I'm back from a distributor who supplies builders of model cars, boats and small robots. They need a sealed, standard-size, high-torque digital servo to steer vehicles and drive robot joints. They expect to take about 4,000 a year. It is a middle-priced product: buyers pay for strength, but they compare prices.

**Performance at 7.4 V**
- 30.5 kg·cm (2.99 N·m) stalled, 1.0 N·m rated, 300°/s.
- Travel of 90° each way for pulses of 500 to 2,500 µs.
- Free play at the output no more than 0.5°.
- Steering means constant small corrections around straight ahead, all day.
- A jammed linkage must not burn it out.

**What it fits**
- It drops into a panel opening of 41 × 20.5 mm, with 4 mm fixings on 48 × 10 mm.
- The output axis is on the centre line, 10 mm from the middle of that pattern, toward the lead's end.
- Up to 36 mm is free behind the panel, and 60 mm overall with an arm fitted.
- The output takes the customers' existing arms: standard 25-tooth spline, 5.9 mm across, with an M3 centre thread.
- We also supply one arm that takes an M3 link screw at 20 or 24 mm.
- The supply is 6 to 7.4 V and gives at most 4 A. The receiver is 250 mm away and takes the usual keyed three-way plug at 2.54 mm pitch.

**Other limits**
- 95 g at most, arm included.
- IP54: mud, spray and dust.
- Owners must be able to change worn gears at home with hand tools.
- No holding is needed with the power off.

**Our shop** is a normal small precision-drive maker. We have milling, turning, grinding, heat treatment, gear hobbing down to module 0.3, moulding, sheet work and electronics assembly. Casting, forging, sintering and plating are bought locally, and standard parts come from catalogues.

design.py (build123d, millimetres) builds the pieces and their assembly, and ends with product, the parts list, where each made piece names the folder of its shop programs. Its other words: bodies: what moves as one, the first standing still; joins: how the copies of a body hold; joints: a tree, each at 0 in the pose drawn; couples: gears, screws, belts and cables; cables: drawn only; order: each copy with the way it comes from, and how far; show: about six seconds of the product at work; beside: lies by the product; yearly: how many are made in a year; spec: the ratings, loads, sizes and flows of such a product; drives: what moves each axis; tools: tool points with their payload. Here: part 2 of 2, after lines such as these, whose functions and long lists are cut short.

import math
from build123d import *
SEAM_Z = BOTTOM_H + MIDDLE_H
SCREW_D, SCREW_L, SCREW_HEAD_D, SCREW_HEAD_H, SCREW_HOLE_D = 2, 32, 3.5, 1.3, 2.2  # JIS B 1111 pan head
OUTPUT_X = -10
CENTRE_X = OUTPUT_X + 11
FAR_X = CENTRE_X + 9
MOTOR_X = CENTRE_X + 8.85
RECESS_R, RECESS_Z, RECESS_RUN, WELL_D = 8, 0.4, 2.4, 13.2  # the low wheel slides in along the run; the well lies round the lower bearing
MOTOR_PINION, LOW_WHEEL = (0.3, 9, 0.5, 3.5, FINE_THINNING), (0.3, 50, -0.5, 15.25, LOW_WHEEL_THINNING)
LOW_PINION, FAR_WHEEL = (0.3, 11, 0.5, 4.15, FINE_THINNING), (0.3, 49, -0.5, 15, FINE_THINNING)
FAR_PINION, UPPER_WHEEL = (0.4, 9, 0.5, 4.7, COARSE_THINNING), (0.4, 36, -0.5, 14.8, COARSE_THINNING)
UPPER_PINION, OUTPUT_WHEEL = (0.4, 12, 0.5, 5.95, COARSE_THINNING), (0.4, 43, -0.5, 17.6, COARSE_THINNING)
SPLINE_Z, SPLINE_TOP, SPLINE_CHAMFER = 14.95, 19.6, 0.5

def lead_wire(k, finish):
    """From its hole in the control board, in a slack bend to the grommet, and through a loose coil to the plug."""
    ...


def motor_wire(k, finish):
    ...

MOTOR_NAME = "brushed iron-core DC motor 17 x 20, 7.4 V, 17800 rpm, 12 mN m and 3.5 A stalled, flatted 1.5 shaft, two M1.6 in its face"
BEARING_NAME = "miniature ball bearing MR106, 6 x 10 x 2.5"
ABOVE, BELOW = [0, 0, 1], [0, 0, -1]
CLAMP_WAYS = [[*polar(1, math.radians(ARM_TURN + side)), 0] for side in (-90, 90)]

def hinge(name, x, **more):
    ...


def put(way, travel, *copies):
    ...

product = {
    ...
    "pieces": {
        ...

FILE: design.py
        "Motor rotor": {"bought": MOTOR_NAME, "material": "steel", "finish": "copper", "grams": 6},
        "Bearing inner ring": {"bought": BEARING_NAME, "material": "bearing steel 100Cr6", "finish": "ground steel", "grams": 0.2},
        "Bearing outer ring": {"bought": BEARING_NAME, "material": "bearing steel 100Cr6", "finish": "ground steel", "grams": 0.4},
        "Centre pin": {"bought": "needle roller 2 x 15.8, DIN 5402-3, hardened and ground", "material": "hardened steel, 60 HRC", "finish": "ground steel", "grams": 0.39},
        "Far pin": {"bought": "needle roller 1.5 x 9.8, DIN 5402-3, hardened and ground", "material": "hardened steel, 60 HRC", "finish": "ground steel", "grams": 0.14},
        "Shim": {"bought": "shim washer 2 x 3.5 x 0.2, hardened steel", "material": "spring steel", "finish": "steel", "grams": 0.01},
        "Far shim": {"bought": "shim washer 1.5 x 3 x 0.2, hardened steel", "material": "spring steel", "finish": "steel", "grams": 0.01},
        "Magnet": {"bought": "neodymium disc magnet 4 x 2, magnetised across its diameter", "material": "NdFeB", "finish": "nickel", "grams": 0.19},
        "Case screw": {"bought": "pan head screw M2 x 32, head to JIS B 1111, cross recess, 8 of thread with a locking patch", "material": "steel", "finish": "blackened steel", "grams": 0.75,
                       "threads": [{"male": True, "d": SCREW_D, "pitch": 0.4, "from": [0, 0, -SCREW_L], "to": [0, 0, 8 - SCREW_L]}]},
        "Motor screw": {"bought": "ISO7045 M1.6x5"},
        "Board screw": {"bought": "ISO7045 M2x4"},
        "Centre screw": {"bought": "ISO7045 M3x6"},
        "Clamp screw": {"bought": "ISO4762 M2x6", "finish": "blackened steel"},
        "Case ring": {"bought": "O-ring 34 x 0.5, NBR 70", "material": "rubber NBR", "finish": "black rubber", "grams": 0.03},
        "Shaft seal": {"bought": "O-ring 5 x 0.7, NBR 70", "material": "rubber NBR", "finish": "black rubber", "grams": 0.01},
        "Screw seal": {"bought": "O-ring 2 x 0.5, NBR 70", "material": "rubber NBR", "finish": "black rubber", "grams": 0.01},
        "Plug": {"bought": "JR servo plug, 3 crimp sockets at 2.54, keyed, 3 A continuous", "material": "PBT", "finish": "black plastic", "grams": 0.5},
    },
    "bodies": {
        "case": ["Middle body-1"],
        "output": ["Output gear-1", "Bearing inner ring-1", "Bearing inner ring-2", "Shaft seal-1", "Magnet carrier-1", "Magnet-1"],
        "upper gear": ["Upper wheel-1", "Upper pinion-1"],
        "far gear": ["Far wheel-1", "Far pinion-1"],
        "low gear": ["Low wheel-1", "Low pinion-1"],
        "rotor": ["Motor rotor-1", "Motor pinion-1"],
    },
    "joins": [
        ["Upper wheel-1", "Upper pinion-1", "press"], ["Far wheel-1", "Far pinion-1", "press"], ["Low wheel-1", "Low pinion-1", "press"],
        ["Motor rotor-1", "Motor pinion-1", "glue"], ["Magnet carrier-1", "Output gear-1", "glue"], ["Magnet-1", "Magnet carrier-1", "glue"],
        ["Bearing outer ring-1", "Middle body-1", "press"], ["Insulator-1", "Bottom cover-1", "glue"],
    ],
    "joints": [hinge("output", OUTPUT_X, range=[-90, 90]), hinge("upper gear", CENTRE_X), hinge("far gear", FAR_X), hinge("low gear", CENTRE_X), hinge("rotor", MOTOR_X)],
    "couples": [
        {"follows": "upper gear", "drive": "output", "ratio": -OUTPUT_WHEEL[1] / UPPER_PINION[1], "between": ["Upper pinion-1", "Output gear-1"]},
        {"follows": "far gear", "drive": "upper gear", "ratio": -UPPER_WHEEL[1] / FAR_PINION[1], "between": ["Far pinion-1", "Upper wheel-1"]},
        {"follows": "low gear", "drive": "far gear", "ratio": -FAR_WHEEL[1] / LOW_PINION[1], "between": ["Low pinion-1", "Far wheel-1"]},
        {"follows": "rotor", "drive": "low gear", "ratio": -LOW_WHEEL[1] / MOTOR_PINION[1], "between": ["Motor pinion-1", "Low wheel-1"]},
    ],
    # 12 mN m x 355 x 70% = 2.99 N m stalled; 17800 rpm / 355 = 300 degrees a second
    "drives": [{"joint": "output", "by": ["Motor-1", "Motor rotor-1"], "rated": 1.0, "peak": 2.99, "speed": 300, "brake": False}],
    "tools": [{"on": "Output gear-1", "at": [OUTPUT_X, 0, SEAM_Z + SPLINE_TOP], "payload_kg": 4.2}],
    # Supply: 6 to 7.4 V, 3.5 A stalled, from the receiver by the plug and the red and brown 22 AWG wires to J1 of the control board.
    # Logic: 3.3 V, 20 mA, from the regulator U2. Command: 500 to 2500 microseconds by the yellow wire to the controller U1.
    # Motor: the bridge Q1 to Q4, good for 12 A, with the gate driver U4, from J2 by two 24 AWG wires to its tags. It brakes the motor between pulses.
    # Angle sensor: the Hall chip U3 on the control board, under the magnet; U1 reads its 14 bits over I2C.
    # The magnet goes in at any angle: at the final test the spline is held at neutral and U1 stores that reading, from which it counts both ways round.
    # There is no holding brake, fan or stop button: the host stops the servo by cutting its supply.
    # The controller's firmware (position loop, cut-out after 8 s of overload or over 70 C), the board's varnish, the gears' grease, the motor screws' threadlocker and the sealant that bonds the lead in the grommet are left out
    "cables": [
        *[lead_wire(k, finish) for k, finish in enumerate(("#40202a plastic", "#d01818 plastic", "#ffb400 plastic"))],
        *[motor_wire(k, finish) for k, finish in enumerate(("red plastic", "black plastic"))],
    ],
    "order": [
        {"group": "motor", "steps": [{"put": ["Motor-1", "Motor rotor-1"]}, put(ABOVE, 5, "Motor pinion-1")]},
        # after each press the bore is lapped by hand, with a needle lap, to take out what scale and press have closed
        {"group": "low gear", "steps": [{"put": ["Low wheel-1"]}, put(ABOVE, 3, "Low pinion-1")]},
        {"group": "far gear", "steps": [{"put": ["Far wheel-1"]}, put(ABOVE, 4, "Far pinion-1")]},
        {"group": "upper gear", "steps": [{"put": ["Upper pinion-1"]}, put(ABOVE, 5, "Upper wheel-1")]},
        {"group": "output", "steps": [{"put": ["Output gear-1"]}, put(BELOW, 5, "Magnet carrier-1"), put(BELOW, 4, "Magnet-1")]},
        {"group": "base", "steps": [{"put": ["Bottom cover-1"]}, put(ABOVE, 8, "Insulator-1"), put(ABOVE, 8, "Grommet-1"), put(ABOVE, 4, "Case ring-1")]},
        {"group": "arm", "steps": [{"put": ["Arm-1"]}, put(CLAMP_WAYS[0], 14, "Clamp screw-1"), put(CLAMP_WAYS[1], 14, "Clamp screw-2")]},
        {"put": ["Middle body-1"]},
        put(ABOVE, 10, "Bearing inner ring-1", "Bearing outer ring-1"),
        put(BELOW, 28, "@motor"),
        put(ABOVE, 12, "Motor screw-1", "Motor screw-2"),
        {"put": ["@low gear"], "path": [[-RECESS_RUN, 0, 0], [0, 0, 10]]},
        # from here to the cover all goes on by hand, one piece at a time, and comes off again in the opposite order
        put(ABOVE, 12, "Centre pin-1", "Far pin-1"),
        put(ABOVE, 12, "Far shim-1"),
        put(ABOVE, 14, "@far gear"),
        put(ABOVE, 12, "Shim-1"),  # after the far gear, whose teeth it overhangs
        put(ABOVE, 24, "@output"),
        put(ABOVE, 18, "@upper gear"),
        put(ABOVE, 10, "Bearing inner ring-2", "Bearing outer ring-2"),
        put(ABOVE, 8, "Shaft seal-1"),  # over a thimble on the spline
        put(ABOVE, 22, "Case ring-2"),
        put(ABOVE, 22, "Top cover-1"),
        # on the bench, the ready-made lead's bare end goes through the grommet, and all five wires are soldered to the board
        put(BELOW, 14, "Control board-1"),
        put(BELOW, 16, "Board screw-1", "Board screw-2"),
        put(BELOW, 10, "@base"),  # the motor's wires are soldered to its tags first, which stand out of the open body
        put(BELOW, 4, *[f"Screw seal-{n}" for n in range(1, 5)]),
        put(BELOW, 36, *[f"Case screw-{n}" for n in range(1, 5)]),
        put(ABOVE, 10, "Plug-1"),
        put(ABOVE, 10, "@arm"),
        put(ABOVE, 10, "Centre screw-1"),
    ],
    "beside": ["Arm-1", "Clamp screw-1", "Clamp screw-2", "Centre screw-1"],
    "show": [{"move": {"output": 90}, "seconds": 1.2}, {"move": {"output": -90}, "seconds": 2.2}, {"move": {"output": 45}, "seconds": 1.6}, {"move": {"output": 0}, "seconds": 1}],
    "spec": {
        "grams": 78,
        "volts": 7.4, "watts": 26, "ip": 54,
        # at stall, and the pull of a link in the arm's outer hole that goes with it
        "loads": [{"joint": "output", "newton_metres": 2.99}, {"on": "Output gear-1", "newtons": 125, "way": [0, 1, 0], "at": [OUTPUT_X, 0, SEAM_Z + SPLINE_TOP]}],
    },
}
